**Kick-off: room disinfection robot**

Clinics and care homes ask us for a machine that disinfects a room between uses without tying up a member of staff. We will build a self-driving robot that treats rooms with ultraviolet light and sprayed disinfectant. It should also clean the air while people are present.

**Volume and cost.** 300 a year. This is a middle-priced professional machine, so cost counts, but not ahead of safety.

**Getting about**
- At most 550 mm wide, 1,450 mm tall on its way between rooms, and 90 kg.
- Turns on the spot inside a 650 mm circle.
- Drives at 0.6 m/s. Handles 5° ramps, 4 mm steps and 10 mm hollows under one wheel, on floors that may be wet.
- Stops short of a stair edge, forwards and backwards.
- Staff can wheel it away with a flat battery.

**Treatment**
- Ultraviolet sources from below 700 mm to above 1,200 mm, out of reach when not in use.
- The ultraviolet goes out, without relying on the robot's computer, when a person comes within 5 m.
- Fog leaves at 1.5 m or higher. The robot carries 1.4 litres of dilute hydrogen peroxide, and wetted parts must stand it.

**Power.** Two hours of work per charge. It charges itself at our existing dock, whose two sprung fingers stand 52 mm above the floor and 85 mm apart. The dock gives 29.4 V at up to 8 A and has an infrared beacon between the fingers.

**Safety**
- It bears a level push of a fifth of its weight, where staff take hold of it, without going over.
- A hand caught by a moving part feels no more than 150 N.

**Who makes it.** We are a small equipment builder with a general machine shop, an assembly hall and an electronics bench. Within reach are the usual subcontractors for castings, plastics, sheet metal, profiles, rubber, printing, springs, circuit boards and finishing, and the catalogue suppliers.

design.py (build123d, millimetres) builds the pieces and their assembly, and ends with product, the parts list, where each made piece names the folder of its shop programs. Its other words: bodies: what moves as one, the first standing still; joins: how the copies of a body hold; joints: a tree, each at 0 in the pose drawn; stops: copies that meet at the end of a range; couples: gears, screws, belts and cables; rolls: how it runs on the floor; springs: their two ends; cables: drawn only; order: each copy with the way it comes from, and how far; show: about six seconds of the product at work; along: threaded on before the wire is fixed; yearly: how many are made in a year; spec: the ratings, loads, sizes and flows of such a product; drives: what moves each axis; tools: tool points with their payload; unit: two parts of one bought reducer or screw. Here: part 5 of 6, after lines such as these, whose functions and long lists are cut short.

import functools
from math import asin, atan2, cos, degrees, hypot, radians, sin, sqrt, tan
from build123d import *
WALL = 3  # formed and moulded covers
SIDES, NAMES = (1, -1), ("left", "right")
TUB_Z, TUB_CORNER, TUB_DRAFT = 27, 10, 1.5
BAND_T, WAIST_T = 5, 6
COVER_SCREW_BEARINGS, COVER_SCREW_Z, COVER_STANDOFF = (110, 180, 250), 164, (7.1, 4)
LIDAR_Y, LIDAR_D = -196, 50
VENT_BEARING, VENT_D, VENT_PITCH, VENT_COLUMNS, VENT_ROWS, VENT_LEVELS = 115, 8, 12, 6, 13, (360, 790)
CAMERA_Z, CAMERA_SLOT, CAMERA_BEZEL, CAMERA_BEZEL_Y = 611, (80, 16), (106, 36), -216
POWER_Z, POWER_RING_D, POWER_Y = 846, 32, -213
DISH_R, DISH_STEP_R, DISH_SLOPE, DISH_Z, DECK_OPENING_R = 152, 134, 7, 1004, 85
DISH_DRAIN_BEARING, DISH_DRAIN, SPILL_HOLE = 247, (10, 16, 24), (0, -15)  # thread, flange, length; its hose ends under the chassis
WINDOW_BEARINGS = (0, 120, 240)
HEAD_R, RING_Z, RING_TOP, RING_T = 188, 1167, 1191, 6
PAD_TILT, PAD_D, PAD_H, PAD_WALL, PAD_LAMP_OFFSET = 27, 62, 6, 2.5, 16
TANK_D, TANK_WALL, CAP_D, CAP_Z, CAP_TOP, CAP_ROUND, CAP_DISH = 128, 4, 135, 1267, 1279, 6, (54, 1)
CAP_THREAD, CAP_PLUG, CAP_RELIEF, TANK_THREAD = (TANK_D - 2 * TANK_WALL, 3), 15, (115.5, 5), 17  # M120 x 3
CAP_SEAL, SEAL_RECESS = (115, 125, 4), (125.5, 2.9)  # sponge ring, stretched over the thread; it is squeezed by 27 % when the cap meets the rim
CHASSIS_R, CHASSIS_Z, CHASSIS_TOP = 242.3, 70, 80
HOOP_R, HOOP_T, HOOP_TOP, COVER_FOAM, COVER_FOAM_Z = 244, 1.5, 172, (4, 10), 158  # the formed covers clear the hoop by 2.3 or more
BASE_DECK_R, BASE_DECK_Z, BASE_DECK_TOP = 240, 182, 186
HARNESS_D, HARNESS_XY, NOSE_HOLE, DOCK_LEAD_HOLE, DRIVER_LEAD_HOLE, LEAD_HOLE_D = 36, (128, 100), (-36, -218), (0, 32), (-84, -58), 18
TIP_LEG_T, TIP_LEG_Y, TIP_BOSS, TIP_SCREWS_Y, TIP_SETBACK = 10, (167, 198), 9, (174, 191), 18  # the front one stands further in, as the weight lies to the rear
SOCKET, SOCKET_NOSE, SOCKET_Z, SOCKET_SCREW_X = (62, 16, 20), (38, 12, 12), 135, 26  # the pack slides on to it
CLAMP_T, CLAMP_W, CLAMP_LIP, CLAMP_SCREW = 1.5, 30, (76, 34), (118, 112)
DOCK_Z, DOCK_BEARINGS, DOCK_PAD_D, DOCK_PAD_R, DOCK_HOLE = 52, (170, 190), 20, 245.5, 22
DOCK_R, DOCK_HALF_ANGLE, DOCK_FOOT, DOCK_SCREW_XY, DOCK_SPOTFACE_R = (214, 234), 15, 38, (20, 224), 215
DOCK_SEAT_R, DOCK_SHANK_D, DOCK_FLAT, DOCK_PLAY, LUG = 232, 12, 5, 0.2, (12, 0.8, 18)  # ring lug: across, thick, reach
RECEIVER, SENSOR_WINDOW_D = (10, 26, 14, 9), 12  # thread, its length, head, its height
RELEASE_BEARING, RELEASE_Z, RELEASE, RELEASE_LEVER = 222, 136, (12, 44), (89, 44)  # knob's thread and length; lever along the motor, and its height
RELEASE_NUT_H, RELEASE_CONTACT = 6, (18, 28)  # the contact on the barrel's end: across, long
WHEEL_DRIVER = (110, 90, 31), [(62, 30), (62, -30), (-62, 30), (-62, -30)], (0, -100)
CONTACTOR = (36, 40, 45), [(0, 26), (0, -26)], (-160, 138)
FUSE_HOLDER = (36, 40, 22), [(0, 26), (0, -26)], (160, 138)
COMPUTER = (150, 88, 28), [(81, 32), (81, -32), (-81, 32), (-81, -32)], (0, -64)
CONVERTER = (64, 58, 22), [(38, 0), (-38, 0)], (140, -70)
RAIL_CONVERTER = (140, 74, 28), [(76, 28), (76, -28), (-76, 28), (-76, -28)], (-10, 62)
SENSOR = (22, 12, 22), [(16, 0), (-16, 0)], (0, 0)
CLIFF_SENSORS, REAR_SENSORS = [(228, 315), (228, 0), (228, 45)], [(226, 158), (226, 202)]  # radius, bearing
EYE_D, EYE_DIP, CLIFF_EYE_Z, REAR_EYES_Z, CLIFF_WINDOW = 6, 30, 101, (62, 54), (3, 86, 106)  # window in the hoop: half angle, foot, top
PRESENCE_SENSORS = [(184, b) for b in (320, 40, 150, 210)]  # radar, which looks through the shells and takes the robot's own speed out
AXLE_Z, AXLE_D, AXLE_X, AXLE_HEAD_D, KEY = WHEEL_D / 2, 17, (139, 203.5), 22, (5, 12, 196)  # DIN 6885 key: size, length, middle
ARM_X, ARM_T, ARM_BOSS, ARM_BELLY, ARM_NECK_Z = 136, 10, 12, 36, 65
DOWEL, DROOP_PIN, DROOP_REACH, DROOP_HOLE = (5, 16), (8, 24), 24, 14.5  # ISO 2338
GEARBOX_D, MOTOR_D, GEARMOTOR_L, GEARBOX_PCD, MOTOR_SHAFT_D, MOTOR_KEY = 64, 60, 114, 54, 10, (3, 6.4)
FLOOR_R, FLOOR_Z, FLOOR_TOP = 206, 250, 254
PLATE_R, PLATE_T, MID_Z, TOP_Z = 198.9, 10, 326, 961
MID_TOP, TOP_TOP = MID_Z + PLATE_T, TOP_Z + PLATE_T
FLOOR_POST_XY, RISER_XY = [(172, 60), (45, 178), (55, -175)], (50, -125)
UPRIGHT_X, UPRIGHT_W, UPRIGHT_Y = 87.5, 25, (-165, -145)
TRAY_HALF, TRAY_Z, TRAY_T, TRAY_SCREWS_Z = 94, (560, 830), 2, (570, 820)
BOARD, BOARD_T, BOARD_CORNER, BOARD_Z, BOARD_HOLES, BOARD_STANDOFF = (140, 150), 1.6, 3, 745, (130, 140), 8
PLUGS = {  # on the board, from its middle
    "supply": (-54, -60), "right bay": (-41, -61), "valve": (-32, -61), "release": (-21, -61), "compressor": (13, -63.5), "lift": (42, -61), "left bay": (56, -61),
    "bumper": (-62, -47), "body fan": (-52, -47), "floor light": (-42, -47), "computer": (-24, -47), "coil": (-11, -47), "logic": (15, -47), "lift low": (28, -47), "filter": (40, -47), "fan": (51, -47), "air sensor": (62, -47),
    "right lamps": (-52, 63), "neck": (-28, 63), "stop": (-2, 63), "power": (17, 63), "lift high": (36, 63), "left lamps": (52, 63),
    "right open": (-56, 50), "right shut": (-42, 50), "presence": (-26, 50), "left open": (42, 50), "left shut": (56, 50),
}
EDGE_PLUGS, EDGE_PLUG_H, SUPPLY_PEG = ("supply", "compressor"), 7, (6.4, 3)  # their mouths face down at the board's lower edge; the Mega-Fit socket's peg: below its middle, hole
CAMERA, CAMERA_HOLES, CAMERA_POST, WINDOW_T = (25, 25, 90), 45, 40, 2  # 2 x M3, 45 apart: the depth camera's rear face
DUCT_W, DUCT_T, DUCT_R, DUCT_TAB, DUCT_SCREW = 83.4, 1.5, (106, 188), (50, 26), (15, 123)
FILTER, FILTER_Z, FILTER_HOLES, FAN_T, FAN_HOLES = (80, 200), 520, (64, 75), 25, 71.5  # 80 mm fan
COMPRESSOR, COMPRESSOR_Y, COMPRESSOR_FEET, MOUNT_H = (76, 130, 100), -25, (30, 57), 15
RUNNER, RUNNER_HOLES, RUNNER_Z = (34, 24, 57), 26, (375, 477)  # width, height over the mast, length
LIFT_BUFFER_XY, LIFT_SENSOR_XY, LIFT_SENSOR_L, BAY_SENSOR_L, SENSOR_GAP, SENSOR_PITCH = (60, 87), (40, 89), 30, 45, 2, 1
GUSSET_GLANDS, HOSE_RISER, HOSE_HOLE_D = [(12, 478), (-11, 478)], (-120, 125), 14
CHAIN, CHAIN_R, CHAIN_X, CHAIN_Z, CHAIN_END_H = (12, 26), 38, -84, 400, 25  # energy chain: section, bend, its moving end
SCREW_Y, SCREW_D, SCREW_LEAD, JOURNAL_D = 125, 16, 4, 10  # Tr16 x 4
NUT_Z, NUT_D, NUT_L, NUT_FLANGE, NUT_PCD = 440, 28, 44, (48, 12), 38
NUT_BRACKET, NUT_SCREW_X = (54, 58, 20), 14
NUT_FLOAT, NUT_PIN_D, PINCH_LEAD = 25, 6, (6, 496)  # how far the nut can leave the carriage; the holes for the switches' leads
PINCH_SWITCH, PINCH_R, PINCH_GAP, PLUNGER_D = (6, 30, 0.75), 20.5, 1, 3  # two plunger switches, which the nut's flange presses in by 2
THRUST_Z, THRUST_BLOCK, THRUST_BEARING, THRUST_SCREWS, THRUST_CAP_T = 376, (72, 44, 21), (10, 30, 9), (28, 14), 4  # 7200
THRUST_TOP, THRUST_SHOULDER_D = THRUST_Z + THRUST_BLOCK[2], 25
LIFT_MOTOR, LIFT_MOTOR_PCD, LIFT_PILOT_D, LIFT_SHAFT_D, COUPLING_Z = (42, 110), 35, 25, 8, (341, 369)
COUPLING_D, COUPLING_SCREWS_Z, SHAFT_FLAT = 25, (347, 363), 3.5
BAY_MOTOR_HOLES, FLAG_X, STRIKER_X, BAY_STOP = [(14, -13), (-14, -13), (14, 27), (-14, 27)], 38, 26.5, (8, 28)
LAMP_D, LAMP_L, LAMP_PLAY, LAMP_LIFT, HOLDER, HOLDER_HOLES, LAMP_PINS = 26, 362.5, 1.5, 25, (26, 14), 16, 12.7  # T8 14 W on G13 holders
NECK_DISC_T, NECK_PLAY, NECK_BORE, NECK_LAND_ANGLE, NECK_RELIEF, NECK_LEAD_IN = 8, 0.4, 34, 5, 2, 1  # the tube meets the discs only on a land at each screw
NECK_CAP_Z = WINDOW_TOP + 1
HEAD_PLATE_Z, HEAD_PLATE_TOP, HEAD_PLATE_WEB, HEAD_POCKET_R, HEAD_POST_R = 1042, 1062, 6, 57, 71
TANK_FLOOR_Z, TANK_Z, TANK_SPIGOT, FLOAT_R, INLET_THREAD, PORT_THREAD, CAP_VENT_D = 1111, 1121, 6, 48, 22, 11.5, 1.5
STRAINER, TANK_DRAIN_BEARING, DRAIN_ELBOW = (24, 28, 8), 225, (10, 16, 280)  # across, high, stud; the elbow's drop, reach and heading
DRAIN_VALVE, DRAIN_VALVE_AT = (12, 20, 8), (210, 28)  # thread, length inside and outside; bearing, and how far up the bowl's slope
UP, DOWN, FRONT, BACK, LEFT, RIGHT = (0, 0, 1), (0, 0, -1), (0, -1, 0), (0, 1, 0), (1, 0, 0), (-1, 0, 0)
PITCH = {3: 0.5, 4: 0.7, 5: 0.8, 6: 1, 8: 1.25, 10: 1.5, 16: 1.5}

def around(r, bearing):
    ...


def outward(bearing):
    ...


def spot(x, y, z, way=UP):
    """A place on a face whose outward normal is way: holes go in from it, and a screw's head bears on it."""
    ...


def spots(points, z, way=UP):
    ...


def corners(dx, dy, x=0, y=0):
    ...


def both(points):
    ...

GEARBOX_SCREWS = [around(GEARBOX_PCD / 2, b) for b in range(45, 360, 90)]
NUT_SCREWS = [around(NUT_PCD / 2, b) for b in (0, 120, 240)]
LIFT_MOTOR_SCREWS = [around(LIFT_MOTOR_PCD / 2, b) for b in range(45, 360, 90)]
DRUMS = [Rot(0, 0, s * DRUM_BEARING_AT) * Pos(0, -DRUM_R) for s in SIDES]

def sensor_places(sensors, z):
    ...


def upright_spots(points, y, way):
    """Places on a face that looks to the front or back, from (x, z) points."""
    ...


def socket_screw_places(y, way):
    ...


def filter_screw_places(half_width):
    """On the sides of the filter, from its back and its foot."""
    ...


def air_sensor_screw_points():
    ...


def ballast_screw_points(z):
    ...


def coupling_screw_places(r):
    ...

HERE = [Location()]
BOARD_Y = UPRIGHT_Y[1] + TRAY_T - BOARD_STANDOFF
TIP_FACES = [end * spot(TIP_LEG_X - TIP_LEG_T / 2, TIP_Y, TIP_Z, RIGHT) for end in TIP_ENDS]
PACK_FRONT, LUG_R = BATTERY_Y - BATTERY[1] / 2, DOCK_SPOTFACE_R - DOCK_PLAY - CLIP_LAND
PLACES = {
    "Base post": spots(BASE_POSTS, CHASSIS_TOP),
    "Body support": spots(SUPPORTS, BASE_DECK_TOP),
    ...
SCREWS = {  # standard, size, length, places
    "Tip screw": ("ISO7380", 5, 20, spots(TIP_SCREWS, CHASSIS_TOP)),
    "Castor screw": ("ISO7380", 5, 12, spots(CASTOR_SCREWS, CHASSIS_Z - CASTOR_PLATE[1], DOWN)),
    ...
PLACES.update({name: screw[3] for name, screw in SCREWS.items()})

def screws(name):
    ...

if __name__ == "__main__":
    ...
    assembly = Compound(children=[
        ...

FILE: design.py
        *screws("Support foot screw"),  # Support foot screw
        *screws("Support screw"),  # Support screw
        *screws("Tub screw"),  # Tub screw
        *screws("Slot screw"),  # Slot screw
        *screws("Floor post screw"),  # Floor post screw
        *screws("Mid plate screw"),  # Mid plate screw
        *screws("Compressor screw"),  # Compressor screw
        *screws("Valve screw"),  # Valve screw
        *screws("Frame foot screw"),  # Frame foot screw
        *screws("Top plate screw"),  # Top plate screw
        *screws("Rail screw"),  # Rail screw
        *screws("Lift motor screw"),  # Lift motor screw
        *screws("Coupling screw"),  # Coupling screw
        *screws("Thrust screw"),  # Thrust screw
        *screws("Runner screw"),  # Runner screw
        *screws("Target screw"),  # Target screw
        *screws("Gusset screw"),  # Gusset screw
        *screws("Nut bracket screw"),  # Nut bracket screw
        *screws("Chain screw"),  # Chain screw
        *screws("Neck foot screw"),  # Neck foot screw
        *screws("Bay motor screw"),  # Bay motor screw
        *screws("Stub screw"),  # Stub screw
        *screws("Stub set screw"),  # Stub set screw
        *screws("Flag screw"),  # Flag screw
        *screws("Striker screw"),  # Striker screw
        *screws("Bay tab screw"),  # Bay tab screw
        *screws("Bay holder screw"),  # Bay holder screw
        *screws("Bay ballast screw"),  # Bay ballast screw
        *screws("Neck holder screw"),  # Neck holder screw
        *screws("Neck ballast screw"),  # Neck ballast screw
        *screws("Neck tab screw"),  # Neck tab screw
        *screws("Tie screw"),  # Tie screw
        *screws("Terminal block screw"),  # Terminal block screw
        *screws("Neck tube screw"),  # Neck tube screw
        *screws("Filter screw"),  # Filter screw
        *screws("Air sensor screw"),  # Air sensor screw
        *screws("Fan screw"),  # Fan screw
        *screws("Duct screw"),  # Duct screw
        *screws("Board screw"),  # Board screw
        *screws("Camera screw"),  # Camera screw
        *screws("Tray screw"),  # Tray screw
        *screws("Lug screw"),  # Lug screw
        *screws("Peg screw"),  # Peg screw
        *screws("Panel screw"),  # Panel screw
        *screws("Rear shell screw"),  # Rear shell screw
        *screws("Handle screw"),  # Handle screw
        *screws("Top deck screw"),  # Top deck screw
        *screws("Pad screw"),  # Pad screw
        *screws("Manifold screw"),  # Manifold screw
        *screws("Speaker screw"),  # Speaker screw
        *screws("Head plate screw"),  # Head plate screw
        *screws("Bowl screw"),  # Bowl screw
        *screws("Spider screw"),  # Spider screw
        *screws("Ring screw"),  # Ring screw
    ])


# ---------------------------------------------------------------- the product
def xyz(vector):
    return [round(v, 4) + 0.0 for v in vector]


def axis_of(place, way=UP):
    return xyz((place * Pos(*way)).position - place.position)


def made(folder, material, finish):
    return {"folder": folder, "material": material, "finish": finish}


def bought(name, finish, grams, threads=()):
    return {"bought": name, "finish": finish, "grams": grams, **({"threads": threads} if threads else {})}


def tapped(places, d, depth, pitch=None):
    return [{"male": False, "d": d, "pitch": pitch or PITCH[d], "from": xyz(p.position), "to": xyz((p * Pos(0, 0, -depth)).position)} for p in places]


def stud(d, z0, z1, pitch=None):
    return [{"male": True, "d": d, "pitch": pitch or PITCH[d], "from": [0, 0, z0], "to": [0, 0, z1]}]


def standoff(d, length):
    return bought(f"hexagon standoff M{d} x {length}, male and female", "zinc steel", round(length * d * d / 65), stud(d, 0, -6) + tapped([spot(0, 0, length)], d, 12))


def grommet(hole, t):
    return bought(f"open grommet for a hole of {hole} mm in a wall of {t} mm", "black rubber", round(hole * (t + 4) / 70, 1)) | {"material": "rubber EPDM"}


CASTOR = "swivel castor 50 mm, plate 60 x 60, 70 high, offset 25, 50 kg"
TIP_ROLLER = "polyurethane-coated stud roller 30 x 14 on a ball bearing, M8, 80 kg"
PLUNGER_SWITCH = "plunger switch M6 x 0.75, stroke 3 mm, 24 V 0.5 A, shut while it is pressed in by 0.5 or more"
WHEEL_MOTOR = "brushless gear motor 24 V 100 W, 30:1, with spring brake, hand release lever and 1000-line encoder"
BRAKE_RELEASE = "twist-lock pull knob M12 x 1 with two control cables"
LIFT_GEARMOTOR = "DC gear motor 24 V 40 W, 10:1, with Hall encoder"
BAY_GEARMOTOR = "worm gear motor 24 V 10 W, 6 rpm, self-locking"
LEAD_SCREW = "lead screw Tr16 x 4 with machined ends and bronze flange nut"
POWER_SWITCH = "momentary lit push button 22 mm, 24 V, two contacts"
STOP_SWITCH = "emergency stop button 22 mm, two normally closed contacts, twist to release"
UV_LAMP = bought("UV-C germicidal lamp T8 14 W, G13", "#dfeaf2 glass", 60) | {"material": "glass"}
LAMP_HOLDER = bought("G13 twist-lock lamp holder with spring clip contacts", "white plastic", 12, tapped(upright_spots(both([(HOLDER_HOLES / 2, HOLDER[1] / 2)]), 0, FRONT), 3, 8))
LAMP_BALLAST = bought("electronic ballast 24 V DC for one or two 14 W lamps", "aluminium", 110, tapped(upright_spots(ballast_screw_points(0), 0, BACK), 3, 8))

PIECES = {
    "Chassis plate": made("chassis_plate", "mild steel S235", "dark grey paint"),
    "Hoop": made("hoop", "mild steel S235", "dark grey paint"),
    "Base deck": made("base_deck", "mild steel S235", "dark grey paint"),
    "Base post": made("base_post", "aluminium 6061-T6", "aluminium"),
    "Body support": made("body_support", "aluminium 6061-T6", "aluminium"),
    "Battery skid": made("battery_skid", "aluminium 6061-T6", "aluminium"),
    "Battery clamp": made("battery_clamp", "mild steel S235", "zinc steel"),
    "Battery hatch": made("battery_hatch", "ABS", "white paint"),
    "Hatch pad": made("hatch_pad", "rubber EPDM", "black rubber"),
    "Dock block": made("dock_block", "PA12", "black plastic"),
    "Dock contact": made("dock_contact", "brass C360", "nickel"),
    "Slot bracket": made("slot_bracket", "mild steel S235", "zinc steel"),
    "Base tub": made("base_tub", "ABS", "white paint"),
    "Dark band": made("dark_band", "acrylic", "black plastic"),
    "Waist ring": made("waist_ring", "ABS", "white paint"),
    "Shoulder cover": made("shoulder_cover", "ABS", "white paint"),
    "Rear cover": made("rear_cover", "ABS", "white paint"),
    "Tip leg": made("tip_leg", "mild steel S235", "black paint"),
    "Swing arm": made("swing_arm", "structural steel S355", "zinc steel"),
    "Pivot block": made("pivot_block", "aluminium 6061-T6", "aluminium"),
    "Pivot pin": made("pivot_pin", "steel C45", "blackened steel"),
    "Wheel housing": made("wheel_housing", "aluminium 6061-T6", "aluminium"),
    "Axle": made("axle", "steel C45", "blackened steel"),
    "Bearing spacer": made("bearing_spacer", "free-cutting steel 11SMnPb30", "blackened steel"),
    "Hub spacer": made("hub_spacer", "free-cutting steel 11SMnPb30", "blackened steel"),
    "Wheel hub": made("wheel_hub", "aluminium 6061-T6", "aluminium"),
    "Spring seat": made("spring_seat", "aluminium 6061-T6", "aluminium"),
    "Wheel spring": made("wheel_spring", "spring steel", "blackened steel"),
    "Body floor": made("body_floor", "mild steel S235", "black paint"),
    "Floor post": made("floor_post", "aluminium 6061-T6", "aluminium"),
    "Mid plate": made("mid_plate", "aluminium 6061-T6", "aluminium"),
    "Top plate": made("top_plate", "aluminium 6061-T6", "aluminium"),
    "Upright": made("upright", "aluminium 6061-T6", "aluminium"),
    "Mast": made("mast", "aluminium 6061-T6", "aluminium"),
    "Board tray": made("board_tray", "aluminium 5052-H32", "aluminium"),
    "Control board": made("control_board", "FR4", "green plastic"),
    "Air duct": made("air_duct", "aluminium 5052-H32", "aluminium"),
    "Fan baffle": made("fan_baffle", "aluminium 5052-H32", "aluminium"),
    "Fan shroud": made("fan_shroud", "PA12", "black plastic"),
    "Thrust block": made("thrust_block", "aluminium 6061-T6", "aluminium"),
    "Thrust cap": made("thrust_cap", "mild steel S235", "zinc steel"),
    "Carriage plate": made("carriage_plate", "aluminium 6061-T6", "aluminium"),
    "Gusset": made("gusset", "aluminium 6061-T6", "aluminium"),
    "Nut bracket": made("nut_bracket", "aluminium 6061-T6", "aluminium"),
    "Door": made("door", "aluminium 5052-H32", "white paint"),
    "Drum plate": made("drum_plate", "aluminium 5052-H32", "white paint"),
    "Drum tube": made("drum_tube", "aluminium 5052-H32", "white paint"),
    "Lower stub": made("lower_stub", "stainless steel 303", "stainless steel"),
    "Upper stub": made("upper_stub", "stainless steel 303", "stainless steel"),
    "Bay reflector": made("bay_reflector", "aluminium 5052-H32", "aluminium"),
    "Neck foot": made("neck_foot", "aluminium 6061-T6", "aluminium"),
    "Neck cap": made("neck_cap", "aluminium 6061-T6", "aluminium"),
    "Neck reflector": made("neck_reflector", "aluminium 5052-H32", "aluminium"),
    "Reflector tie": made("reflector_tie", "aluminium 5052-H32", "aluminium"),
    "Neck tube": made("neck_tube", "aluminium 5052-H32", "white paint"),
    "Front shell": made("front_shell", "ABS", "white paint"),
    "Shell lug": made("shell_lug", "ABS", "white plastic"),
    "Rear shell": made("rear_shell", "ABS", "white paint"),
    "Upper panel": made("upper_panel", "ABS", "#8f9296 paint"),
    "Lower panel": made("lower_panel", "ABS", "#8f9296 paint"),
    "Camera window": made("camera_window", "acrylic", "black plastic"),
    "Top deck": made("top_deck", "ABS", "white paint"),
    "Brow": made("brow", "ABS", "white paint"),
    "Neck wiper": made("neck_wiper", "rubber EPDM", "white rubber"),
    "Handle rail": made("handle_rail", "aluminium 6061-T6", "aluminium"),
    "Handle foot": made("handle_foot", "aluminium 6061-T6", "aluminium"),
    "Head plate": made("head_plate", "aluminium 6061-T6", "aluminium"),
    "Neck seal": made("neck_seal", "foam", "white foam"),
    "Manifold": made("manifold", "PP", "#f1eddc plastic"),
    "Tank wall": made("tank_wall", "PP", "#f1eddc plastic") | {"threads": tapped([spot(0, 0, CAP_Z - SEAL_RECESS[1])], CAP_THREAD[0], TANK_THREAD - SEAL_RECESS[1], CAP_THREAD[1])},
    "Head bowl": made("head_bowl", "ABS", "white paint"),
    "Head spider": made("head_spider", "aluminium 5052-H32", "aluminium"),
    "Light ring": made("light_ring", "acrylic", "#19e88a plastic"),
    "Head dome": made("head_dome", "ABS", "white paint"),
    "Nozzle pad": made("nozzle_pad", "ABS", "white plastic"),
    "Filler cap": made("filler_cap", "PP", "white plastic") | {"threads": stud(CAP_THREAD[0], CAP_Z - CAP_RELIEF[1], CAP_Z - CAP_PLUG, CAP_THREAD[1])},
    "Dock washer": bought("conical spring washer DIN 6796 5, drawn flat", "zinc steel", 0.6),
    "Dock clip": {"bought": "DIN6799 9"},
    "Dock lug": bought("crimp ring lug M5 for 2.5 mm2, tinned copper", "tin", 2),
    "Dock receiver": bought("infrared docking receiver M10 x 1, 24 V, CAN", "black plastic", 12, stud(RECEIVER[0], 0, -RECEIVER[1], 1)),
    "Receiver nut": {"bought": "ISO4035 M10x1"},
    "Deck washer": bought("bonded sealing washer M4, stainless with EPDM", "stainless steel", 0.4),
    "Hub washer": bought("washer ISO 7093 M8", "zinc steel", 6),
    "Tub washer": bought("washer ISO 7093 M5", "zinc steel", 1.5),
    "Lug washer": {"bought": "ISO7089 M4"},
    "Hatch nut": {"bought": "CLINCH M4"},
    "Bracket nut": {"bought": "CLINCH M4"},
    "Ring nut": {"bought": "CLINCH M3"},
    "Tub standoff": standoff(5, CHASSIS_Z - TUB_Z - WALL),
    "Castor plate": bought(CASTOR, "zinc steel", 85),
    "Castor fork": bought(CASTOR, "zinc steel", 95),
    "Castor wheel": bought(CASTOR, "dark grey rubber", 45),
    "Tip stud": bought(TIP_ROLLER, "zinc steel", 16, stud(8, 0, -TIP_LEG_T)),
    "Tip wheel": bought(TIP_ROLLER, "dark grey rubber", 25),
    "Battery": bought("lithium-ion battery pack 25.9 V 35 Ah (21 to 29.4 V) with protection board, thermistor, 60 A fuse, on-off input, diode-protected charging port and blind-mate plug", "#24478f plastic", 5400),
    "Battery socket": bought("floating blind-mate battery socket, two poles of 70 A, two of 15 A and two signal contacts", "black plastic", 45, tapped(socket_screw_places(0, BACK), 3, 8)),
    "Wheel driver": bought("two-axis brushless servo driver 18 to 48 V, 2 x 15 A, with regulated 24 V brake outputs, CAN", "black paint", 450),
    "Contactor": bought("two-pole DC contactor 50 A, coil 24 V", "black plastic", 160),
    "Fuse holder": bought("fuse block with negative bar, and blade fuses of 30 A, 25 A and 5 A", "black plastic", 60),
    "Computer": bought("fanless navigation computer 12 V 25 W with inertial unit and radio", "dark grey paint", 750),
    "Converter": bought("DC-DC converter 18 to 36 V in, 12 V 5 A out", "aluminium", 150),
    "Rail converter": bought("buck-boost DC-DC converter 18 to 36 V in, 24 V 20 A out, with a second output limited to 3 A", "aluminium", 600),
    "Cliff sensor": bought("infrared triangulating cliff sensor, beam 30 degrees down, 0.5 m, 24 V, CAN, with a plug in and a plug out", "black plastic", 16),
    "Rear sensor": bought("time-of-flight sensor with a level beam and one 30 degrees down, 2 m, 24 V, CAN, with a plug in and a plug out", "black plastic", 14),
    "Presence sensor": bought("60 GHz FMCW person radar for vehicles, 120 degrees, 6 m, 24 V, takes wheel speeds by CAN and cancels its own motion, with a contact that is shut while nobody is there", "black plastic", 16),
    "Cover foam": bought("self-adhesive foam strip 4 x 10 x 740", "dark grey foam", 3) | {"material": "foam"},
    "Cover standoff": {"bought": f"STANDOFF M4x{COVER_STANDOFF[1]}"},
    "Release knob": bought(BRAKE_RELEASE, "black plastic", 12),
    "Release barrel": bought(BRAKE_RELEASE, "stainless steel", 45, stud(RELEASE[0], 0, -RELEASE[1], 1)),
    "Release contact": bought("contact block for the pull knob, M12 x 1, normally closed, positive opening, 24 V 2 A", "black plastic", 10, tapped([spot(0, 0, RELEASE_CONTACT[1])], RELEASE[0], RELEASE_CONTACT[1], 1)),
    "Release nut": {"bought": "ISO4035 M12x1"},
    "Lidar": bought("scanning lidar 270 degrees 10 m, 12 V", "black plastic", 130),
    "Floor light": bought("side-bending RGB LED strip 24 V 7 W, self-adhesive", "#3aa0e8 plastic", 45),
    "Bumper strip": bought("safety edge switch strip 23 x 10 with 8k2 end resistor, self-adhesive", "black rubber", 130),
    "Tub stud": bought("self-adhesive polyurethane bumper 8 x 6", "white rubber", 0.4),
    "Arm buffer": bought("rubber buffer 15 x 10 with M5 stud", "black rubber", 6, stud(5, 0, -6)),
    "Lift buffer": bought("rubber buffer 15 x 10 with M5 stud", "black rubber", 6, stud(5, 0, -6)),
    "Pivot bush": bought("flanged plain bush 12 x 14 x 12, PTFE-lined bronze", "bronze", 6),
    "Pivot clip": {"bought": "DIN6799 9"},
    "Pivot dowel": {"bought": f"ISO2338 {DOWEL[0]}x{DOWEL[1]}"},
    "Droop pin": {"bought": f"ISO2338 {DROOP_PIN[0]}x{DROOP_PIN[1]}"},
    "Mast dowel": {"bought": f"ISO2338 {DOWEL[0]}x{DOWEL[1]}"},
    "Wheel motor": bought(WHEEL_MOTOR, "black paint", 1550, tapped(spots(GEARBOX_SCREWS, 0), 5, 11)),
    "Wheel motor shaft": bought(WHEEL_MOTOR, "steel", 35),
    "Axle key": bought("parallel key DIN 6885 A 5 x 5 x 12", "steel", 2),
    "Wheel bearing outer": {"bought": "BEARING 6003"},
    "Wheel bearing inner": {"bought": "BEARING 6003"},
    "Tyre": bought("polyurethane tyre ring 160 x 40 for a 140 rim", "dark grey rubber", 260),
    "Compressor mount": bought("rubber mount 15 x 15, M4 stud and thread", "black rubber", 8, stud(4, 0, -6) + tapped([spot(0, 0, MOUNT_H)], 4, 6)),
    "Compressor": bought("oil-free air compressor 24 V 140 W, 28 l/min at 2 bar, with intake filter and relief valve", "aluminium", 2200),
    "Air valve": bought("solenoid air valve 24 V 3 W, 6 mm push-in ports", "black plastic", 110),
    "Rail": bought("profile rail 15 x 620", "steel", 780),
    "Runner": bought("ball runner block for 15 mm profile rail", "steel", 150, tapped(upright_spots(corners(RUNNER_HOLES / 2, RUNNER_HOLES / 2), -RUNNER[1], FRONT), 4, 5)),
    "Lift switch": bought("inductive proximity switch M8 x 30, 24 V, PNP, range 4 mm", "nickel", 9, stud(8, 0, LIFT_SENSOR_L - 6, SENSOR_PITCH)),
    "Bay switch": bought("inductive proximity switch M8 x 45, 24 V, PNP, range 4 mm", "nickel", 12, stud(8, 0, BAY_SENSOR_L - 6, SENSOR_PITCH)),
    "Bay stop": bought("stop pin 8 x 28 with M5 stud and hexagon socket", "blackened steel", 12, stud(5, 0, -8)),
    "Switch nut": {"bought": "ISO4035 M8x1"},
    "Terminal block": bought("spring-cage terminal block, 12 ways", "#8f9296 plastic", 25),
    "Chain fixed end": bought("fixed end bracket for an energy chain 12 x 26, R38, with strain relief", "black plastic", 9),
    "Chain moving end": bought("moving end bracket for an energy chain 12 x 26, R38, with strain relief", "black plastic", 9),
    "Head gland": {"bought": "GLAND M16"},
    "Neck gland": {"bought": "GLAND M16"},
    "Chassis grommet": grommet(LEAD_HOLE_D, CHASSIS_TOP - CHASSIS_Z),
    "Deck grommet": grommet(LEAD_HOLE_D, BASE_DECK_TOP - BASE_DECK_Z),
    "Floor grommet": grommet(LEAD_HOLE_D, FLOOR_TOP - FLOOR_Z),
    "Drain grommet": grommet(LEAD_HOLE_D, PLATE_T),
    "Riser grommet": grommet(HARNESS_D, PLATE_T),
    "Hose grommet": grommet(HOSE_HOLE_D, PLATE_T),
    "Harness grommet": grommet(HARNESS_D, FLOOR_TOP - FLOOR_Z),
    "Duct grommet": grommet(LEAD_HOLE_D, DUCT_T),
    "Lift motor": bought(LIFT_GEARMOTOR, "black paint", 650, tapped(spots(LIFT_MOTOR_SCREWS, 0), 4, 8)),
    "Lift motor shaft": bought(LIFT_GEARMOTOR, "steel", 17),
    "Coupling": bought("jaw coupling 25 mm, bores 8 and 8", "aluminium", 32, tapped(coupling_screw_places(COUPLING_D / 2), 4, (COUPLING_D - LIFT_SHAFT_D) / 2)),
    "Thrust spacer": bought("spacer sleeve 5.3 x 10 x 40", "zinc steel", 18),
    "Thrust bearing outer": bought("angular contact ball bearing 7200 2RS", "steel", 22),
    "Thrust bearing inner": bought("angular contact ball bearing 7200 2RS", "steel", 9),
    "Thrust nut": bought("bearing lock nut M10 x 1 with locking set screw", "blackened steel", 9, tapped([spot(0, 0, 8)], 10, 8, 1)),
    "Top bearing outer": {"bought": "BEARING 6000"},
    "Top bearing inner": {"bought": "BEARING 6000"},
    "Lead screw": bought(LEAD_SCREW, "steel", 760, stud(JOURNAL_D, COUPLING_Z[1] + 1, THRUST_TOP - 2 * THRUST_BEARING[2] + 2, 1)),
    "Lead nut": bought(LEAD_SCREW, "bronze", 270, tapped(spots(NUT_SCREWS, 0), 5, NUT_FLANGE[1])),
    "Lead nut screw": bought(f"shoulder screw ISO 7379 {NUT_PIN_D} x {NUT_BRACKET[2] + NUT_FLOAT}, M5", "blackened steel", 13, stud(5, 0, -9.5)),
    "Pinch switch": bought(PLUNGER_SWITCH, "stainless steel", 5, stud(PINCH_SWITCH[0], 0, PINCH_SWITCH[1] - 6, PINCH_SWITCH[2])),
    "Pinch plunger": bought(PLUNGER_SWITCH, "stainless steel", 0.5),
    "Pinch nut": {"bought": "ISO4035 M6x0.75"},
    "Bay motor": bought(BAY_GEARMOTOR, "steel", 360, tapped(spots(BAY_MOTOR_HOLES, 0), 4, 8)),
    "Bay motor shaft": bought(BAY_GEARMOTOR, "steel", 15),
    "Lower bearing outer": {"bought": "BEARING 6001"},
    "Lower bearing inner": {"bought": "BEARING 6001"},
    "Upper bearing outer": {"bought": "BEARING 6001"},
    "Upper bearing inner": {"bought": "BEARING 6001"},
    "Bay lamp": UV_LAMP,
    "Neck lamp": UV_LAMP,
    "Bay lamp holder": LAMP_HOLDER,
    "Neck lamp holder": LAMP_HOLDER,
    "Bay ballast": LAMP_BALLAST,
    "Neck ballast": LAMP_BALLAST,
    "Reflector nut": {"bought": "CLINCH M4"},
    "Head standoff": standoff(5, HEAD_PLATE_Z - NECK_CAP_Z - NECK_DISC_T),
    "Plasma filter": bought("plasma air filter cassette 24 V 12 W with its own high-voltage supply", "dark grey plastic", 900, tapped(filter_screw_places(FILTER[0] / 2) + spots(corners(FAN_HOLES / 2, FAN_HOLES / 2, 0, -FILTER[0] / 2), FILTER[1]), 4, 10)),
    "Duct seal": bought("self-adhesive foam strip 10 x 10 x 624", "dark grey foam", 8) | {"material": "foam"},

    "Baffle seal": bought("self-adhesive foam strip 10 x 10 x 76", "dark grey foam", 1) | {"material": "foam"},
    "Fan": bought("fan 80 x 25, 24 V 5 W", "black plastic", 90),
    "Body fan": bought("fan 92 x 25, 24 V 5 W, 120 m3/h, 80 Pa", "black plastic", 110),
    "Air sensor": bought("air sensor module for dust, humidity and hydrogen peroxide, 24 V, CAN", "#24478f plastic", 50, tapped(upright_spots(air_sensor_screw_points(), 0, BACK), 3, 8)),
    "Board standoff": {"bought": f"STANDOFF M3x{BOARD_STANDOFF}"},
    "Camera standoff": standoff(3, CAMERA_POST),
    "Depth camera": bought("stereo depth camera 90 x 25 x 25, USB", "black plastic", 75, tapped(spots(both([(CAMERA_HOLES / 2, 0)]), 0, DOWN), 3, 7)),
    "Power button": bought(POWER_SWITCH, "stainless steel", 35, stud(22, 0, -16, 1)),
    "Power cap": bought(POWER_SWITCH, "black plastic", 2),
    "Stop button": bought(STOP_SWITCH, "black plastic", 40, stud(22, 0, -16, 1)),
    "Stop mushroom": bought(STOP_SWITCH, "#b5332c plastic", 12),
    "Button nut": bought("panel nut M22 x 1", "nickel", 4, tapped([spot(0, 0, 3)], 22, 3, 1)),
    "Deck standoff": standoff(4, DISH_Z - WALL - TOP_TOP),
    "Port fitting": bought("push-in bulkhead fitting M5 x 10 for 4 mm hose, stainless, with FKM seal", "stainless steel", 6, stud(5, 0, -10)),
    "Air inlet": bought("push-in bulkhead fitting M10 x 1 for 6 mm hose, with seal", "nickel", 22, stud(10, 0, -20, 1)),
    "Float switch": bought("PP float switch M8 with FKM seal", "white plastic", 12, stud(8, 0, TANK_FLOOR_Z - TANK_Z - TANK_SPIGOT - 2)),
    "Strainer": bought("suction strainer M10 x 1, stainless 316, mesh 0.15 mm", "stainless steel", 18, stud(10, 0, -STRAINER[2], 1)),
    "Drain elbow": bought("push-in swivel elbow M10 x 1 for 6 mm hose, PP, with FKM seal", "white plastic", 5, stud(10, 0, -12, 1)),
    "Drain valve": bought("self-closing drain valve coupling M12 x 1 for 6 mm hose, PP and FKM", "white plastic", 6, stud(DRAIN_VALVE[0], 0, -DRAIN_VALVE[1], 1)),
    "Drain valve nut": {"bought": "ISO4035 M12x1", "material": "stainless steel 316", "finish": "stainless steel"},
    "Dish drain": bought("flush drain M10 x 1 with gasket and 6 mm hose barb, stainless", "stainless steel", 7, stud(DISH_DRAIN[0], 0, -DISH_DRAIN[2] / 2, 1)),
    "Dish drain nut": {"bought": "ISO4035 M10x1", "material": "stainless steel 316", "finish": "stainless steel"},
    "Speaker": bought("loudspeaker 36 mm, 8 ohm 2 W", "black plastic", 22),
    "Spider standoff": standoff(4, RING_Z - HEAD_PLATE_TOP),
    "LED ring": bought("side-emitting RGB LED ring 24 V 6 W, self-adhesive", "white plastic", 50),
    "Nozzle": bought("siphon air-atomising fog nozzle M10 x 1 with anti-drip valve, stainless 316, 2 ml/min with 2.75 l/min of air at 2 bar", "dark grey paint", 16, stud(10, -16, PAD_H, 1)),
    "Nozzle nut": {"bought": "ISO4035 M10x1", "material": "stainless steel 316", "finish": "stainless steel"},
    "Pilot lamp": bought("LED pilot lamp M6 x 0.75, green, 24 V 10 mA", "#3fae6a plastic", 2, stud(6, -10, PAD_H, 0.75)),
    "Pilot nut": {"bought": "ISO4035 M6x0.75", "material": "stainless steel 316", "finish": "stainless steel"},
    "Tank seal": bought("V-ring seal for a 128 mm shaft", "black rubber", 22) | {"material": "rubber FKM"},
    "Cap seal": bought("closed-cell silicone sponge ring {} x {} x {}".format(*CAP_SEAL), "white foam", 1) | {"material": "foam"},
    **{name: {"bought": f"{standard} {'' if standard == 'TAPPING' else 'M'}{d}x{length}"} for name, (standard, d, length, _) in SCREWS.items()},
}
for name in ("Pad screw", "Top deck screw"):
    PIECES[name] |= {"material": "stainless steel 316", "finish": "stainless steel"}


def every(*names, share=(0, 1)):
    """The copies of these pieces; share (k, n) takes the k-th of n equal parts of each."""
    k, n = share
    counts = {name: len(PLACES.get(name, HERE)) for name in names}
    return [f"{name}-{i + 1}" for name, count in counts.items() for i in range(k * count // n, (k + 1) * count // n)]


def place_of(copy):
    name, _, number = copy.rpartition("-")
    return PLACES.get(name, HERE)[int(number) - 1]


def put(copies, way=UP, travel=60):
    return [{"put": every(copies) if isinstance(copies, str) and copies[0] != "@" else [copies] if isinstance(copies, str) else copies, "from": xyz(way), "travel": travel}]


def fit(*names, share=(0, 1), travel=None, way=UP):
    """Steps that bring copies in along their own axes, those of one direction together."""
    steps = []
    for name in names:
        ways = {}
        for copy in every(name, share=share):
            ways.setdefault(tuple(axis_of(place_of(copy), way)), []).append(copy)
        steps += [step for axis, some in ways.items() for step in put(some, axis, travel or (SCREWS[name][2] + 3 if name in SCREWS else 25))]
    return steps


def sideways(copies, up, out):
    """Screws under an overhang come in from the side."""
    return [{"put": copies, "path": [[0, 0, up], xyz(out)]}]


def aside(name, steps, way=UP, travel=100):
    """A group that is built on the bench, and then put in."""
    return [{"group": name, "steps": steps}, *put(f"@{name}", way, travel)]


def first(*copies):
    return [{"put": [c if c[-1].isdigit() else f"{c}-1" for c in copies]}]


def rings(name, number):
    return [f"{name} outer-{number}", f"{name} inner-{number}"]


def twist_in(name, share=(0, 1)):
    """Lamps go down the holders' slots and turn a quarter."""
    return [put([c], axis_of(place_of(c), BACK), 45)[0] | {"turn": {"at": xyz(place_of(c).position), "axis": list(UP), "angle": 90}} for c in every(name, share=share)]


def wheel_module(k):
    """It goes in and comes out from below, with its spring, by the four screws of its pivot block."""
    out, back, side = (SIDES[k], 0, 0), (-SIDES[k], 0, 0), (k, 2)
    mine = lambda *names: every(*names, share=side)
    wheel = first(*mine("Wheel hub")) + put(mine("Tyre"), out, 45)
    pivot = first(*mine("Pivot block")) + fit("Pivot bush", "Pivot dowel", share=side, travel=20)
    steps = (first(*mine("Wheel housing")) + put(rings("Wheel bearing", 2 * k + 1), back, 25) + put(mine("Bearing spacer"), out, 30) + put(rings("Wheel bearing", 2 * k + 2), out, 15)
             + put(mine("Axle"), back, 70) + put(mine("Swing arm"), back, 20) + put(mine("Wheel motor", "Wheel motor shaft"), back, 30) + fit("Gearbox screw", "Pivot pin", "Droop pin", share=side, travel=55)
             + put(mine("Hub spacer"), out, 25) + put(mine("Axle key"), UP, 10) + aside(f"wheel {k + 1}", wheel, out, 40) + fit("Hub washer", "Hub screw", share=side)
             + aside(f"pivot {k + 1}", pivot, back, 45) + put(mine("Pivot clip"), DOWN, 20) + put([f"Spring seat-{k + 1}"], UP, 15) + put([f"Seat screw-{k + 1}"], UP, 15) + put(mine("Wheel spring"), UP, 15))
    return aside(f"wheel module {k + 1}", steps, DOWN, 180)


def tip_roller(k):
    roller = every("Tip stud", "Tip wheel", share=(k, 2))
    return aside(f"tip roller {k + 1}", first(f"Tip leg-{k + 1}") + put(roller, axis_of(TIP_FACES[k]), 15), DOWN, 60)


def lamp_unit(kind, k, n):
    share, way = (k, n), axis_of(PLACES[f"{kind} reflector"][k], BACK)
    return (first(f"{kind} reflector-{k + 1}") + (fit("Reflector nut", share=share, travel=6) if kind == "Neck" else []) + put(every(f"{kind} lamp holder", share=share), way, 40) + fit(f"{kind} holder screw", share=share)
            + put(every(f"{kind} ballast", share=share), [-v for v in way], 30) + fit(f"{kind} ballast screw", share=share))


def drum(k):
    """The lower bearing is pressed on by its inner ring while the drum is empty, so an anvil backs the stub; it slides into the mid plate with the drum."""
    side, way = (k, 2), axis_of(DRUMS[k], BACK)
    steps = (first(f"Door-{k + 1}") + put(every("Drum plate", share=side), way, 40) + put(every("Drum tube", share=side), way, 80)
             + fit("Lower stub", "Upper stub", "Stub screw", share=side) + put(rings("Lower bearing", k + 1), DOWN, 15)
             + aside(f"bay lamps {k + 1}", lamp_unit("Bay", k, 2), way, 80) + fit("Bay tab screw", "Flag screw", "Striker screw", share=side) + twist_in("Bay lamp", side))
    return aside(f"drum {k + 1}", steps, UP, 40)


BASE_DECK_STEPS = (first("Base deck") + put("Body support") + fit("Support foot screw") + put(every("Computer", "Converter", "Rail converter", "Lidar", "Slot bracket")) + fit("Bracket nut", "Deck grommet", "Deck unit screw", "Lidar screw")
                   + fit("Spring seat", "Seat screw", share=(1, 2)) + fit("Harness grommet", share=(0, 2)))
DOCK_STEPS = first("Dock block") + fit("Dock contact", "Dock receiver", travel=30) + put("Dock clip", DOWN, 20) + fit("Receiver nut", "Dock lug", "Dock washer", "Dock terminal screw")
CLAMP_STEPS = first("Battery clamp") + put("Battery socket", FRONT, 20) + fit("Socket screw")
BASE_STEPS = (first("Chassis plate") + put("Hoop", UP, 20) + fit("Hatch nut", "Chassis grommet") + put("Dark band", UP, 100) + put("Waist ring", UP, 70) + fit("Cover standoff", way=DOWN) + put("Cover foam", UP, 20) + put("Floor light", DOWN, 10)
              + [step for k in range(4) for step in put(every("Castor plate", "Castor fork", "Castor wheel", share=(k, 4)), DOWN, 20)] + fit("Castor screw", "Tub standoff")
              + aside("dock", DOCK_STEPS, DOWN, 40) + fit("Dock block screw") + put("Base post", UP, 110) + fit("Post foot screw", "Arm buffer")
              + tip_roller(0) + tip_roller(1) + fit("Tip screw")
              + put(every("Wheel driver", "Rear sensor"), DOWN, 50) + put("Cliff sensor", UP, 110) + fit("Driver screw", "Sensor screw") + put(every("Contactor", "Fuse holder"), UP, 110) + fit("Chassis unit screw")
              + put(every("Release knob", "Release barrel"), outward(RELEASE_BEARING), 50) + fit("Release nut", travel=40) + fit("Release contact", travel=32, way=DOWN)
              + put("Battery skid", UP, 110) + fit("Skid screw") + aside("clamp", CLAMP_STEPS, UP, 110) + fit("Battery screw") + aside("base deck", BASE_DECK_STEPS, UP, 60) + fit("Base deck screw")
              + aside("tub", first("Base tub") + put("Bumper strip", FRONT, 30) + fit("Tub stud"), DOWN, 90) + fit("Tub washer", "Tub screw")
              + wheel_module(0) + wheel_module(1) + fit("Pivot block screw"))
FLOOR_STEPS = first("Body floor") + put("Floor post") + fit("Floor post screw", "Compressor mount", "Floor grommet") + put(every("Compressor", "Air valve")) + fit("Compressor screw", "Valve screw") + fit("Harness grommet", share=(1, 2))
FRAME_STEPS = (first("Mid plate") + fit("Mast dowel", share=(0, 2)) + put(every("Upright", "Mast")) + fit("Frame foot screw") + fit("Mast dowel", share=(1, 2), way=DOWN) + put("Rail", FRONT, 20) + fit("Rail screw")
               + [step for k in range(2) for step in put(every("Bay motor", "Bay motor shaft", share=(k, 2)), DOWN, 25)] + fit("Bay motor screw") + put(every("Lift motor", "Lift motor shaft"), DOWN, 35) + fit("Lift motor screw")
               + fit("Lift buffer", "Lift switch", "Riser grommet", "Hose grommet", "Drain grommet", share=(0, 2)) + put(["Switch nut-1"], UP, 15) + put("Coupling", UP, 20) + fit("Coupling screw", share=(0, 2)))
SCREW_STEPS = (first("Thrust block") + put(rings("Thrust bearing", 1), UP, 25) + put(rings("Thrust bearing", 2), UP, 15) + put("Thrust cap", UP, 10) + put(every("Lead screw", "Lead nut"), UP, 50) + fit("Thrust nut"))
CARRIAGE_STEPS = first("Carriage plate") + put("Nut bracket", BACK, 20) + fit("Nut bracket screw", "Target screw") + [step for k in range(2) for step in put(every("Pinch switch", "Pinch plunger", share=(k, 2)), UP, 25)] + fit("Pinch nut") + put("Chain moving end", RIGHT, 20) + fit("Chain screw", share=(0, 2))
CARRIAGE_STEPS += put("Gusset", FRONT, 20) + fit("Gusset screw") + put("Neck foot", UP, 20) + fit("Neck foot screw")
CARRIAGE_STEPS += [step for k in range(3) for step in aside(f"neck lamp {k + 1}", lamp_unit("Neck", k, 3), outward(WINDOW_BEARINGS[k]), 70)] + put("Neck cap", UP, 20) + fit("Neck tab screw", "Head standoff", "Terminal block", "Terminal block screw")
CARRIAGE_STEPS += fit("Reflector tie", way=FRONT, travel=40) + fit("Tie screw") + put("Neck tube", UP, 560) + fit("Neck tube screw") + twist_in("Neck lamp")
TRAY_STEPS = (first("Board tray") + fit("Board standoff", way=DOWN, travel=12) + put("Control board", FRONT, 20) + fit("Board screw")
              + aside("camera", first("Depth camera") + fit("Camera standoff"), FRONT, 20) + fit("Camera screw"))
DUCT_STEPS = (first("Air duct") + fit("Duct grommet", way=DOWN) + put(every("Plasma filter", "Air sensor"), outward(VENT_BEARING), 100) + fit("Filter screw", "Air sensor screw") + put("Fan baffle", outward(VENT_BEARING), 100) + put("Fan", outward(VENT_BEARING), 100) + fit("Fan screw"))
TOP_PLATE_STEPS = (first("Top plate") + put(rings("Upper bearing", 1), DOWN, 15) + put(rings("Upper bearing", 2), DOWN, 15) + put(rings("Top bearing", 1), DOWN, 15)
                   + fit("Lift buffer", "Lift switch", "Riser grommet", "Hose grommet", "Drain grommet", share=(1, 2), travel=40) + fit("Bay switch", "Bay stop", "Deck standoff", "Presence sensor", travel=40) + put(every("Switch nut")[1:], UP, 15)
                   + put("Chain fixed end", DOWN, 20) + fit("Chain screw", share=(1, 2)) + fit("Presence screw"))
FRONT_STEPS = (first("Front shell") + put("Shell lug", BACK, 100)
               + aside("upper panel", first("Upper panel") + put(every("Power button", "Power cap"), FRONT, 45) + fit("Button nut", share=(0, 2), travel=40), FRONT, 60) + fit("Peg screw"))
TOP_DECK_STEPS = first("Top deck") + put("Brow", DOWN, 20) + put("Neck wiper", UP, 20) + fit("Dish drain", "Dish drain nut", travel=30) + put(every("Stop button", "Stop mushroom"), FRONT, 75) + fit("Button nut", share=(1, 2), travel=50)
TANK_STEPS = (first("Manifold") + put("Tank wall", UP, 15) + fit("Float switch", "Strainer", travel=170) + fit("Drain elbow", "Port fitting", "Air inlet") + aside("head plate", first("Head plate") + fit("Head gland") + put("Neck seal", DOWN, 15), DOWN, 30) + fit("Manifold screw")
              + put("Speaker", FRONT, 50) + fit("Speaker screw"))
DOME_STEPS = first("Head dome") + put("Light ring", DOWN, 20) + fit("Nozzle pad") + fit("Pad screw", "Nozzle", "Pilot lamp", "Nozzle nut", "Pilot nut", travel=35)
ORDER = (BASE_STEPS + aside("floor", FLOOR_STEPS, UP, 30) + fit("Support screw") + aside("frame", FRAME_STEPS, UP, 170) + fit("Mid plate screw")
         + put(["Runner-1", "Runner-3"], UP, 630) + put(["Runner-2", "Runner-4"], UP, 530) + put("Thrust spacer") + aside("lift screw", SCREW_STEPS, UP, 30) + fit("Thrust screw") + [{"put": ["Coupling screw-2"], "path": [[0, -50, 0], [0, 0, 620]]}]
         + aside("tray", TRAY_STEPS, BACK, 90) + fit("Tray screw") + aside("neck", CARRIAGE_STEPS, UP, 640) + fit("Runner screw", "Neck gland") + fit("Lead nut screw", travel=35)
         + aside("duct", DUCT_STEPS, UP, 640) + sideways(["Duct screw-1", "Duct screw-2"], 20, Vector(outward(VENT_BEARING)) * 100) + drum(0) + drum(1) + fit("Stub set screw")
         + aside("top plate", TOP_PLATE_STEPS, UP, 130) + fit("Top plate screw") + sideways(["Duct screw-3", "Duct screw-4"], -20, Vector(outward(VENT_BEARING)) * 100)
         + aside("front", FRONT_STEPS, FRONT, 260) + [step for k, s in enumerate(SIDES, 1) for name in ("Lug washer", "Lug screw") for step in sideways([f"{name}-{k}"], 20, (40 * s, 0, 0))]
         + fit("Lug washer", "Lug screw", share=(1, 2))
         + aside("lower panel", first("Lower panel") + put("Camera window", BACK, 20), FRONT, 60) + fit("Panel screw")
         + aside("rear", first("Rear shell") + put("Duct seal", FRONT, 150) + put("Baffle seal", outward(VENT_BEARING + 180), 30) + put("Fan shroud", FRONT, 30) + fit("Body fan", "Body fan screw"), BACK, 230) + fit("Rear shell screw", "Handle foot") + put("Handle rail", BACK, 30) + fit("Handle screw")
         + aside("top deck", TOP_DECK_STEPS, UP, 150) + fit("Deck washer", "Top deck screw") + aside("tank", TANK_STEPS, UP, 30) + fit("Head plate screw", "Spider standoff")
         + aside("bowl", first("Head bowl") + fit("Drain valve", "Drain valve nut"), UP, 230) + fit("Bowl screw") + aside("spider", first("Head spider") + fit("Ring nut", travel=5), UP, 110) + fit("Spider screw") + put(every("LED ring", "Tank seal"), UP, 110) + aside("dome", DOME_STEPS, UP, 110) + fit("Ring screw")
         + aside("cap", first("Filler cap") + put("Cap seal", DOWN, 20), UP, 20)
         + put("Shoulder cover", FRONT, 260) + fit("Slot screw") + put("Rear cover", BACK, 260) + fit("Cover screw")
         + put("Battery", BACK, 210) + aside("hatch", first("Battery hatch") + put("Hatch pad", FRONT, 50), BACK, 60) + fit("Hatch screw"))


# ---------------------------------------------------------------- cables and hoses
BEND = 3.3  # radius of bends, in diameters
POWER, SIGNAL, LAMP_WIRE, AIR, LIQUID = "#b5332c rubber", "black rubber", "white silicone", "#3a7fd0 plastic", "white plastic"
BOARD_FACE = BOARD_Y - BOARD_T
OVER_PACK_Z, YARD_Z, UNDER_MID_Z, OVER_MID_Z, OVER_TOP_Z = 166, BASE_DECK_TOP + 13, 280, MID_TOP + 4, TOP_TOP + 25
CHAIN_BEND_Z = CHAIN_Z - 15  # the middle of the energy chain's bend, with the neck down
SENSOR_LANE_R, PRESENCE_LANE_R, PRESENCE_LANE_Z = 205, 192, TOP_TOP + 17
HOSE_LOOP = [(166, 1143), (151, 1166), (96, 1128), (80, 1151), (112, 1181)]  # radius and height; its slack lets the dome stand 170 above its seat
MOTOR_LEAD_SOCKET, MOTOR_LEAD_LANE = (-120, 43), (80, 41)  # y and z on the wheel driver's side; x and z from where the lead hangs free, beside the arm's pivot
MOTOR_LEAD_OUTLET = 72, 40  # on the wheel motor's can: x, and degrees below the front
DRAIN_LOOP = (*around(110, 240), 1124)  # the drain hose swings round a spider standoff, and stays below the tank's floor


def cable(d, finish, *runs):
    """Each run is a body and the corners of the way on it; between two runs the cable hangs free."""
    through = []
    for body, *way in runs:
        points = [Vector(p) for p in way]
        headings = [(b - a).normalized() for a, b in zip(points, points[1:])]
        marks = [(points[0], headings[0])]
        for corner, u, v in zip(points[1:], headings, headings[1:]):
            reach = BEND * d * tan(radians(u.get_angle(v)) / 2)
            marks += [(corner - u * reach, u), (corner + v * reach, v)]
        through += [[body, xyz(p), xyz(h)] for p, h in marks + [(points[-1], headings[-1])]]
    return {"d": d, "finish": finish, "through": through}


def on(place, *points):
    return [tuple((place * Pos(*p)).position) for p in points]


def lane(centre, side, bearing, r=10):
    """One of the lanes through a hole, or through its twin on the other side."""
    return side * (centre[0] + around(r, bearing)[0]), centre[1] + around(r, bearing)[1]


def plug(name):
    """Out of a plug on the board, as far as its row's lane; those at the lower edge point straight down."""
    x, y = PLUGS[name]
    if name in EDGE_PLUGS:
        return [(x, BOARD_FACE - EDGE_PLUG_H, BOARD_Z - BOARD[1] / 2 - drop) for drop in (0, 30)]
    return [(x, BOARD_FACE, BOARD_Z + y), (x, BOARD_FACE - (22 if abs(y) > 55 else 28), BOARD_Z + y)]


def falling(name, xy, z):
    """From a plug down past the tray, and on down to z."""
    start = plug(name)
    return [*start, (*start[1][:2], TRAY_Z[0] - 10), (*xy, TRAY_Z[0] - 110), (*xy, z)]


def rising(name, xy):
    """From a plug up through the top plate."""
    start = plug(name)
    return [*start, (*start[1][:2], TRAY_Z[1] + 15), (*xy, TOP_Z - 30), (*xy, OVER_TOP_Z)]


def to_base(name, side, bearing, level, z, riser_r=10, hole_r=10):
    """From a plug under the mid plate to the back, and down through the floor to z."""
    riser, hole = lane(RISER_XY, side, bearing, riser_r), lane(HARNESS_XY, side, bearing, hole_r)
    return [*falling(name, riser, level), (hole[0], -70, level), (*hole, level), (*hole, z)]


def power_cables():
    """The pack's leads are single cores of 10 mm2, and those of the wheels and the rail converter of 4 mm2; the load rail has four cores of 1.5 mm2, two a pole."""
    fuse_top, contactor_top, driver_side = CHASSIS_TOP + FUSE_HOLDER[0][2], CHASSIS_TOP + CONTACTOR[0][2], -WHEEL_DRIVER[0][0] / 2
    rail_in, rail_out = (RAIL_CONVERTER[2][0] + s * RAIL_CONVERTER[0][0] / 2 for s in SIDES)
    socket_y, converter_back = PACK_FRONT - CLAMP_T - SOCKET[1] / 2, CONVERTER[2][1] + CONVERTER[0][1] / 2
    plus, minus = ((DRIVER_LEAD_HOLE[0] + s * 2.4, DRIVER_LEAD_HOLE[1] + 1.5) for s in SIDES)
    converter_lane, rail_lane = lane(HARNESS_XY, 1, 60), lane(HARNESS_XY, -1, 280, 8)
    cables = [cable(7, finish, ("frame", (SOCKET[0] / 2, socket_y, z), (115, socket_y, z), (115, y, z), (168, y, z), (168, y, fuse_top))) for finish, y, z in ((POWER, 152, SOCKET_Z + 5), (SIGNAL, 140, SOCKET_Z - 5))]
    cables += [
        cable(4.5, POWER, ("frame", (172, 129, fuse_top), (172, 129, OVER_PACK_Z), (-148, 129, OVER_PACK_Z), (-148, 129, contactor_top))),
        cable(4.5, POWER, ("frame", (-148, 140, contactor_top), (-148, 140, OVER_PACK_Z - 6), (plus[0], 140, OVER_PACK_Z - 6), (*plus, OVER_PACK_Z - 6), (*plus, 54), (plus[0], -90, 54), (driver_side, -90, 54))),
        cable(4.5, SIGNAL, ("frame", (172, 122, fuse_top), (172, 122, OVER_PACK_Z), (minus[0], 122, OVER_PACK_Z), (*minus, OVER_PACK_Z), (*minus, 48), (minus[0], -100, 48), (driver_side, -100, 48))),
        cable(4, POWER, ("frame", (160, 122, fuse_top), (160, 122, 115), (*converter_lane, 150), (*converter_lane, YARD_Z), (converter_lane[0], converter_back, YARD_Z))),
        cable(8, POWER, ("frame", (rail_out, 90, YARD_Z + 10), (*rail_lane, YARD_Z + 10), (*rail_lane, 168), (-146, 122, 138), (-146, 122, contactor_top))),
        cable(8, POWER, ("frame", *to_base("supply", -1, 100, UNDER_MID_Z - 6, 168, hole_r=8), (-164, 124, 138), (-164, 124, contactor_top))),
        cable(3, SIGNAL, ("frame", *to_base("coil", -1, 30, UNDER_MID_Z - 14, 160, riser_r=0), (-174, 104, 150), (-174, 140, 150), (-174, 140, contactor_top))),
        cable(4, POWER, ("frame", *to_base("logic", 1, 180, UNDER_MID_Z - 6, YARD_Z + 28), (100, 104, YARD_Z + 20), (85, 60, YARD_Z + 10), (rail_in, 60, YARD_Z + 10))),
        cable(3, SIGNAL, ("frame", (6, POWER_Y + 36, POWER_Z), (6, -161, POWER_Z), (6, -182, 800), (6, -182, 680), (*RISER_XY, TRAY_Z[0] - 110), (*RISER_XY, UNDER_MID_Z + 2), (HARNESS_XY[0], -70, UNDER_MID_Z + 2),
                          (*HARNESS_XY, UNDER_MID_Z + 2), (*HARNESS_XY, 158), (24, socket_y, 158), (24, socket_y, SOCKET_Z + SOCKET[2] / 2))),
    ]
    for finish, bearing, start, z in ((POWER, 150, (152, 124), YARD_Z + 6), (SIGNAL, 210, (146, 128), YARD_Z)):
        hole = lane(HARNESS_XY, 1, bearing)
        cables += [cable(4.5, finish, ("frame", (*start, fuse_top), (*start, 115), (*hole, 150), (*hole, z), (90, 90, z), (rail_in, 90, z)))]
    for side, lug in zip(SIDES, PLACES["Dock lug"]):
        rise = (side * 2.5, DOCK_LEAD_HOLE[1])
        cables += [cable(4, POWER, ("frame", *on(lug, (0, LUG[2], 2.8), (0, LUG[2] + 15, 2.8)), (side * 50, 170, DOCK_Z), (side * 50, 70, DOCK_Z), (*rise, DOCK_Z), (*rise, SOCKET_Z - SOCKET[2] / 2)))]
    return cables


def wheel_cables():
    """Each motor's hybrid cable, and the control cable of its brake; both unplug when the module is taken out. The lead of the release's contact."""
    driver_side, (lever_x, lever_z) = WHEEL_DRIVER[0][0] / 2, (ARM_X - RELEASE_LEVER[0], AXLE_Z + RELEASE_LEVER[1] - 4)
    (socket_y, socket_z), (lane_x, lane_z), (outlet_x, dip) = MOTOR_LEAD_SOCKET, MOTOR_LEAD_LANE, MOTOR_LEAD_OUTLET
    contact, hole, level = around(HOOP_R + WAIST_T - RELEASE[1] + 10, RELEASE_BEARING), lane(HARNESS_XY, -1, 230), UNDER_MID_Z - 10
    cables = [cable(3, SIGNAL, ("frame", *falling("release", lane(RISER_XY, -1, 50), level), (hole[0], -70, level), (*hole, level), (*hole, 172), (*contact, 172), (*contact, RELEASE_Z + RELEASE_CONTACT[0] / 2)))]
    for side, name, reach in zip(SIDES, NAMES, (0, -95)):
        z, x = RELEASE_Z + 2.2 * side, side * lever_x - 3
        outlet = [(side * outlet_x, -r * cos(radians(dip)), AXLE_Z - r * sin(radians(dip))) for r in (MOTOR_D / 2 + 4, MOTOR_D / 2)]
        cables += [
            cable(6, SIGNAL, ("frame", (side * driver_side, socket_y, socket_z), (side * lane_x, socket_y, socket_z), (side * lane_x, socket_y + 25, lane_z)), (f"{name} arm", *outlet)),
            cable(4, SIGNAL, ("frame", (*around(HOOP_R + WAIST_T - RELEASE[1], RELEASE_BEARING), z), (-114, 127, z), (-114, 18, z), (reach, 18, z)), (f"{name} arm", (x - 8, 0, lever_z), (x, 0, lever_z))),
        ]
    return cables


def sensor_lead(one, other, z, lane_r, d=3):
    """From the side of a sensor to the side of the next one, round by a lane."""
    (start, end), half, turn = sensor_places([one, other], z), SENSOR[0][0] / 2, (other[1] - one[1]) % 360 - 18
    count = round(turn / 15)
    arc = [(*around(lane_r, one[1] + 9 + turn * k / count), z) for k in range(count + 1)]
    return cable(d, SIGNAL, ("frame", *on(start, (half, 0, 0), (half + 6, 0, 0)), *arc, *on(end, (-half - 6, 0, 0), (-half, 0, 0))))


def signal_cables():
    (computer_front, computer_back), (driver_front, driver_back) = ([unit[2][1] - s * unit[0][1] / 2 for s in SIDES] for unit in (COMPUTER, WHEEL_DRIVER))
    camera_y, camera_riser, camera_lane, under_camera = UPRIGHT_Y[1] - CAMERA_POST - 8, lane(RISER_XY, 1, 300), lane(HARNESS_XY, 1, 300), UNDER_MID_Z + 6
    nose, bus, half, behind_z = (NOSE_HOLE[0], NOSE_HOLE[1] + 3.5), (DRIVER_LEAD_HOLE[0], DRIVER_LEAD_HOLE[1] - 3), SENSOR[0][1] / 2, REAR_EYES_Z[0]
    back_of = lambda place, x: on(place, (x, half + 16, 0), (x, half, 0))
    first_cliff, (left, right) = sensor_places(CLIFF_SENSORS, CLIFF_EYE_Z)[0], sensor_places(REAR_SENSORS, behind_z)
    cables = [
        cable(4, POWER, ("frame", (CONVERTER[2][0] - CONVERTER[0][0] / 2, COMPUTER[2][1], YARD_Z), (COMPUTER[0][0] / 2, COMPUTER[2][1], YARD_Z))),
        cable(4, SIGNAL, ("frame", (0, computer_front, YARD_Z), (0, LIDAR_Y + LIDAR_D / 2, YARD_Z))),
        cable(4, SIGNAL, ("frame", (0, camera_y, CAMERA_Z - CAMERA[2] / 2), (0, camera_y, TRAY_Z[0] - 20), (*camera_riser, TRAY_Z[0] - 110), (*camera_riser, under_camera), (100, -70, under_camera),
                          (*camera_lane, under_camera), (*camera_lane, YARD_Z + 20), (100, 10, YARD_Z + 6), (50, 10, YARD_Z + 6), (50, computer_back, YARD_Z + 6))),
        cable(4, SIGNAL, ("frame", *to_base("computer", -1, 330, UNDER_MID_Z, YARD_Z + 28), (-50, 60, YARD_Z + 28), (-50, 6, YARD_Z + 20), (-50, -4, YARD_Z + 6), (-50, computer_back, YARD_Z + 6))),
        cable(3, SIGNAL, ("frame", (-20, computer_front, YARD_Z + 6), (-20, -150, YARD_Z + 6), (nose[0], -170, YARD_Z + 6), (*nose, YARD_Z + 6), (*nose, 130), (*bus, 130), (*bus, 60), (bus[0], -110, 60), (-WHEEL_DRIVER[0][0] / 2, -110, 60))),
        cable(3, SIGNAL, ("frame", (nose[0], driver_front, 54), (*nose, 54), (*nose, CLIFF_EYE_Z - 8), (-60, -180, CLIFF_EYE_Z - 8), *back_of(first_cliff, 0))),
        cable(3, SIGNAL, ("frame", (12, driver_back, 43), (12, 100, 43), (62, 130, behind_z), (66, 176, behind_z), *back_of(left, -4))),
        cable(3, SIGNAL, ("frame", *back_of(left, 4)[::-1], (40, 140, behind_z), (-40, 140, behind_z), *back_of(right, 4))),
        cable(3, SIGNAL, ("frame", *back_of(right, -4)[::-1], (-40, 178, behind_z), (0, 184, DOCK_Z), (0, DOCK_R[1] - RECEIVER[1], DOCK_Z))),
        cable(4, SIGNAL, ("frame", *rising("presence", lane(RISER_XY, -1, 300)), *on(PLACES["Presence sensor"][0], (0, 25, 17), (0, half, 17)))),
    ]
    cables += [sensor_lead(a, b, CLIFF_EYE_Z, SENSOR_LANE_R) for a, b in zip(CLIFF_SENSORS, CLIFF_SENSORS[1:])]
    return cables + [sensor_lead(a, b, PRESENCE_LANE_Z, PRESENCE_LANE_R, 4) for a, b in zip(PRESENCE_SENSORS, PRESENCE_SENSORS[1:])]
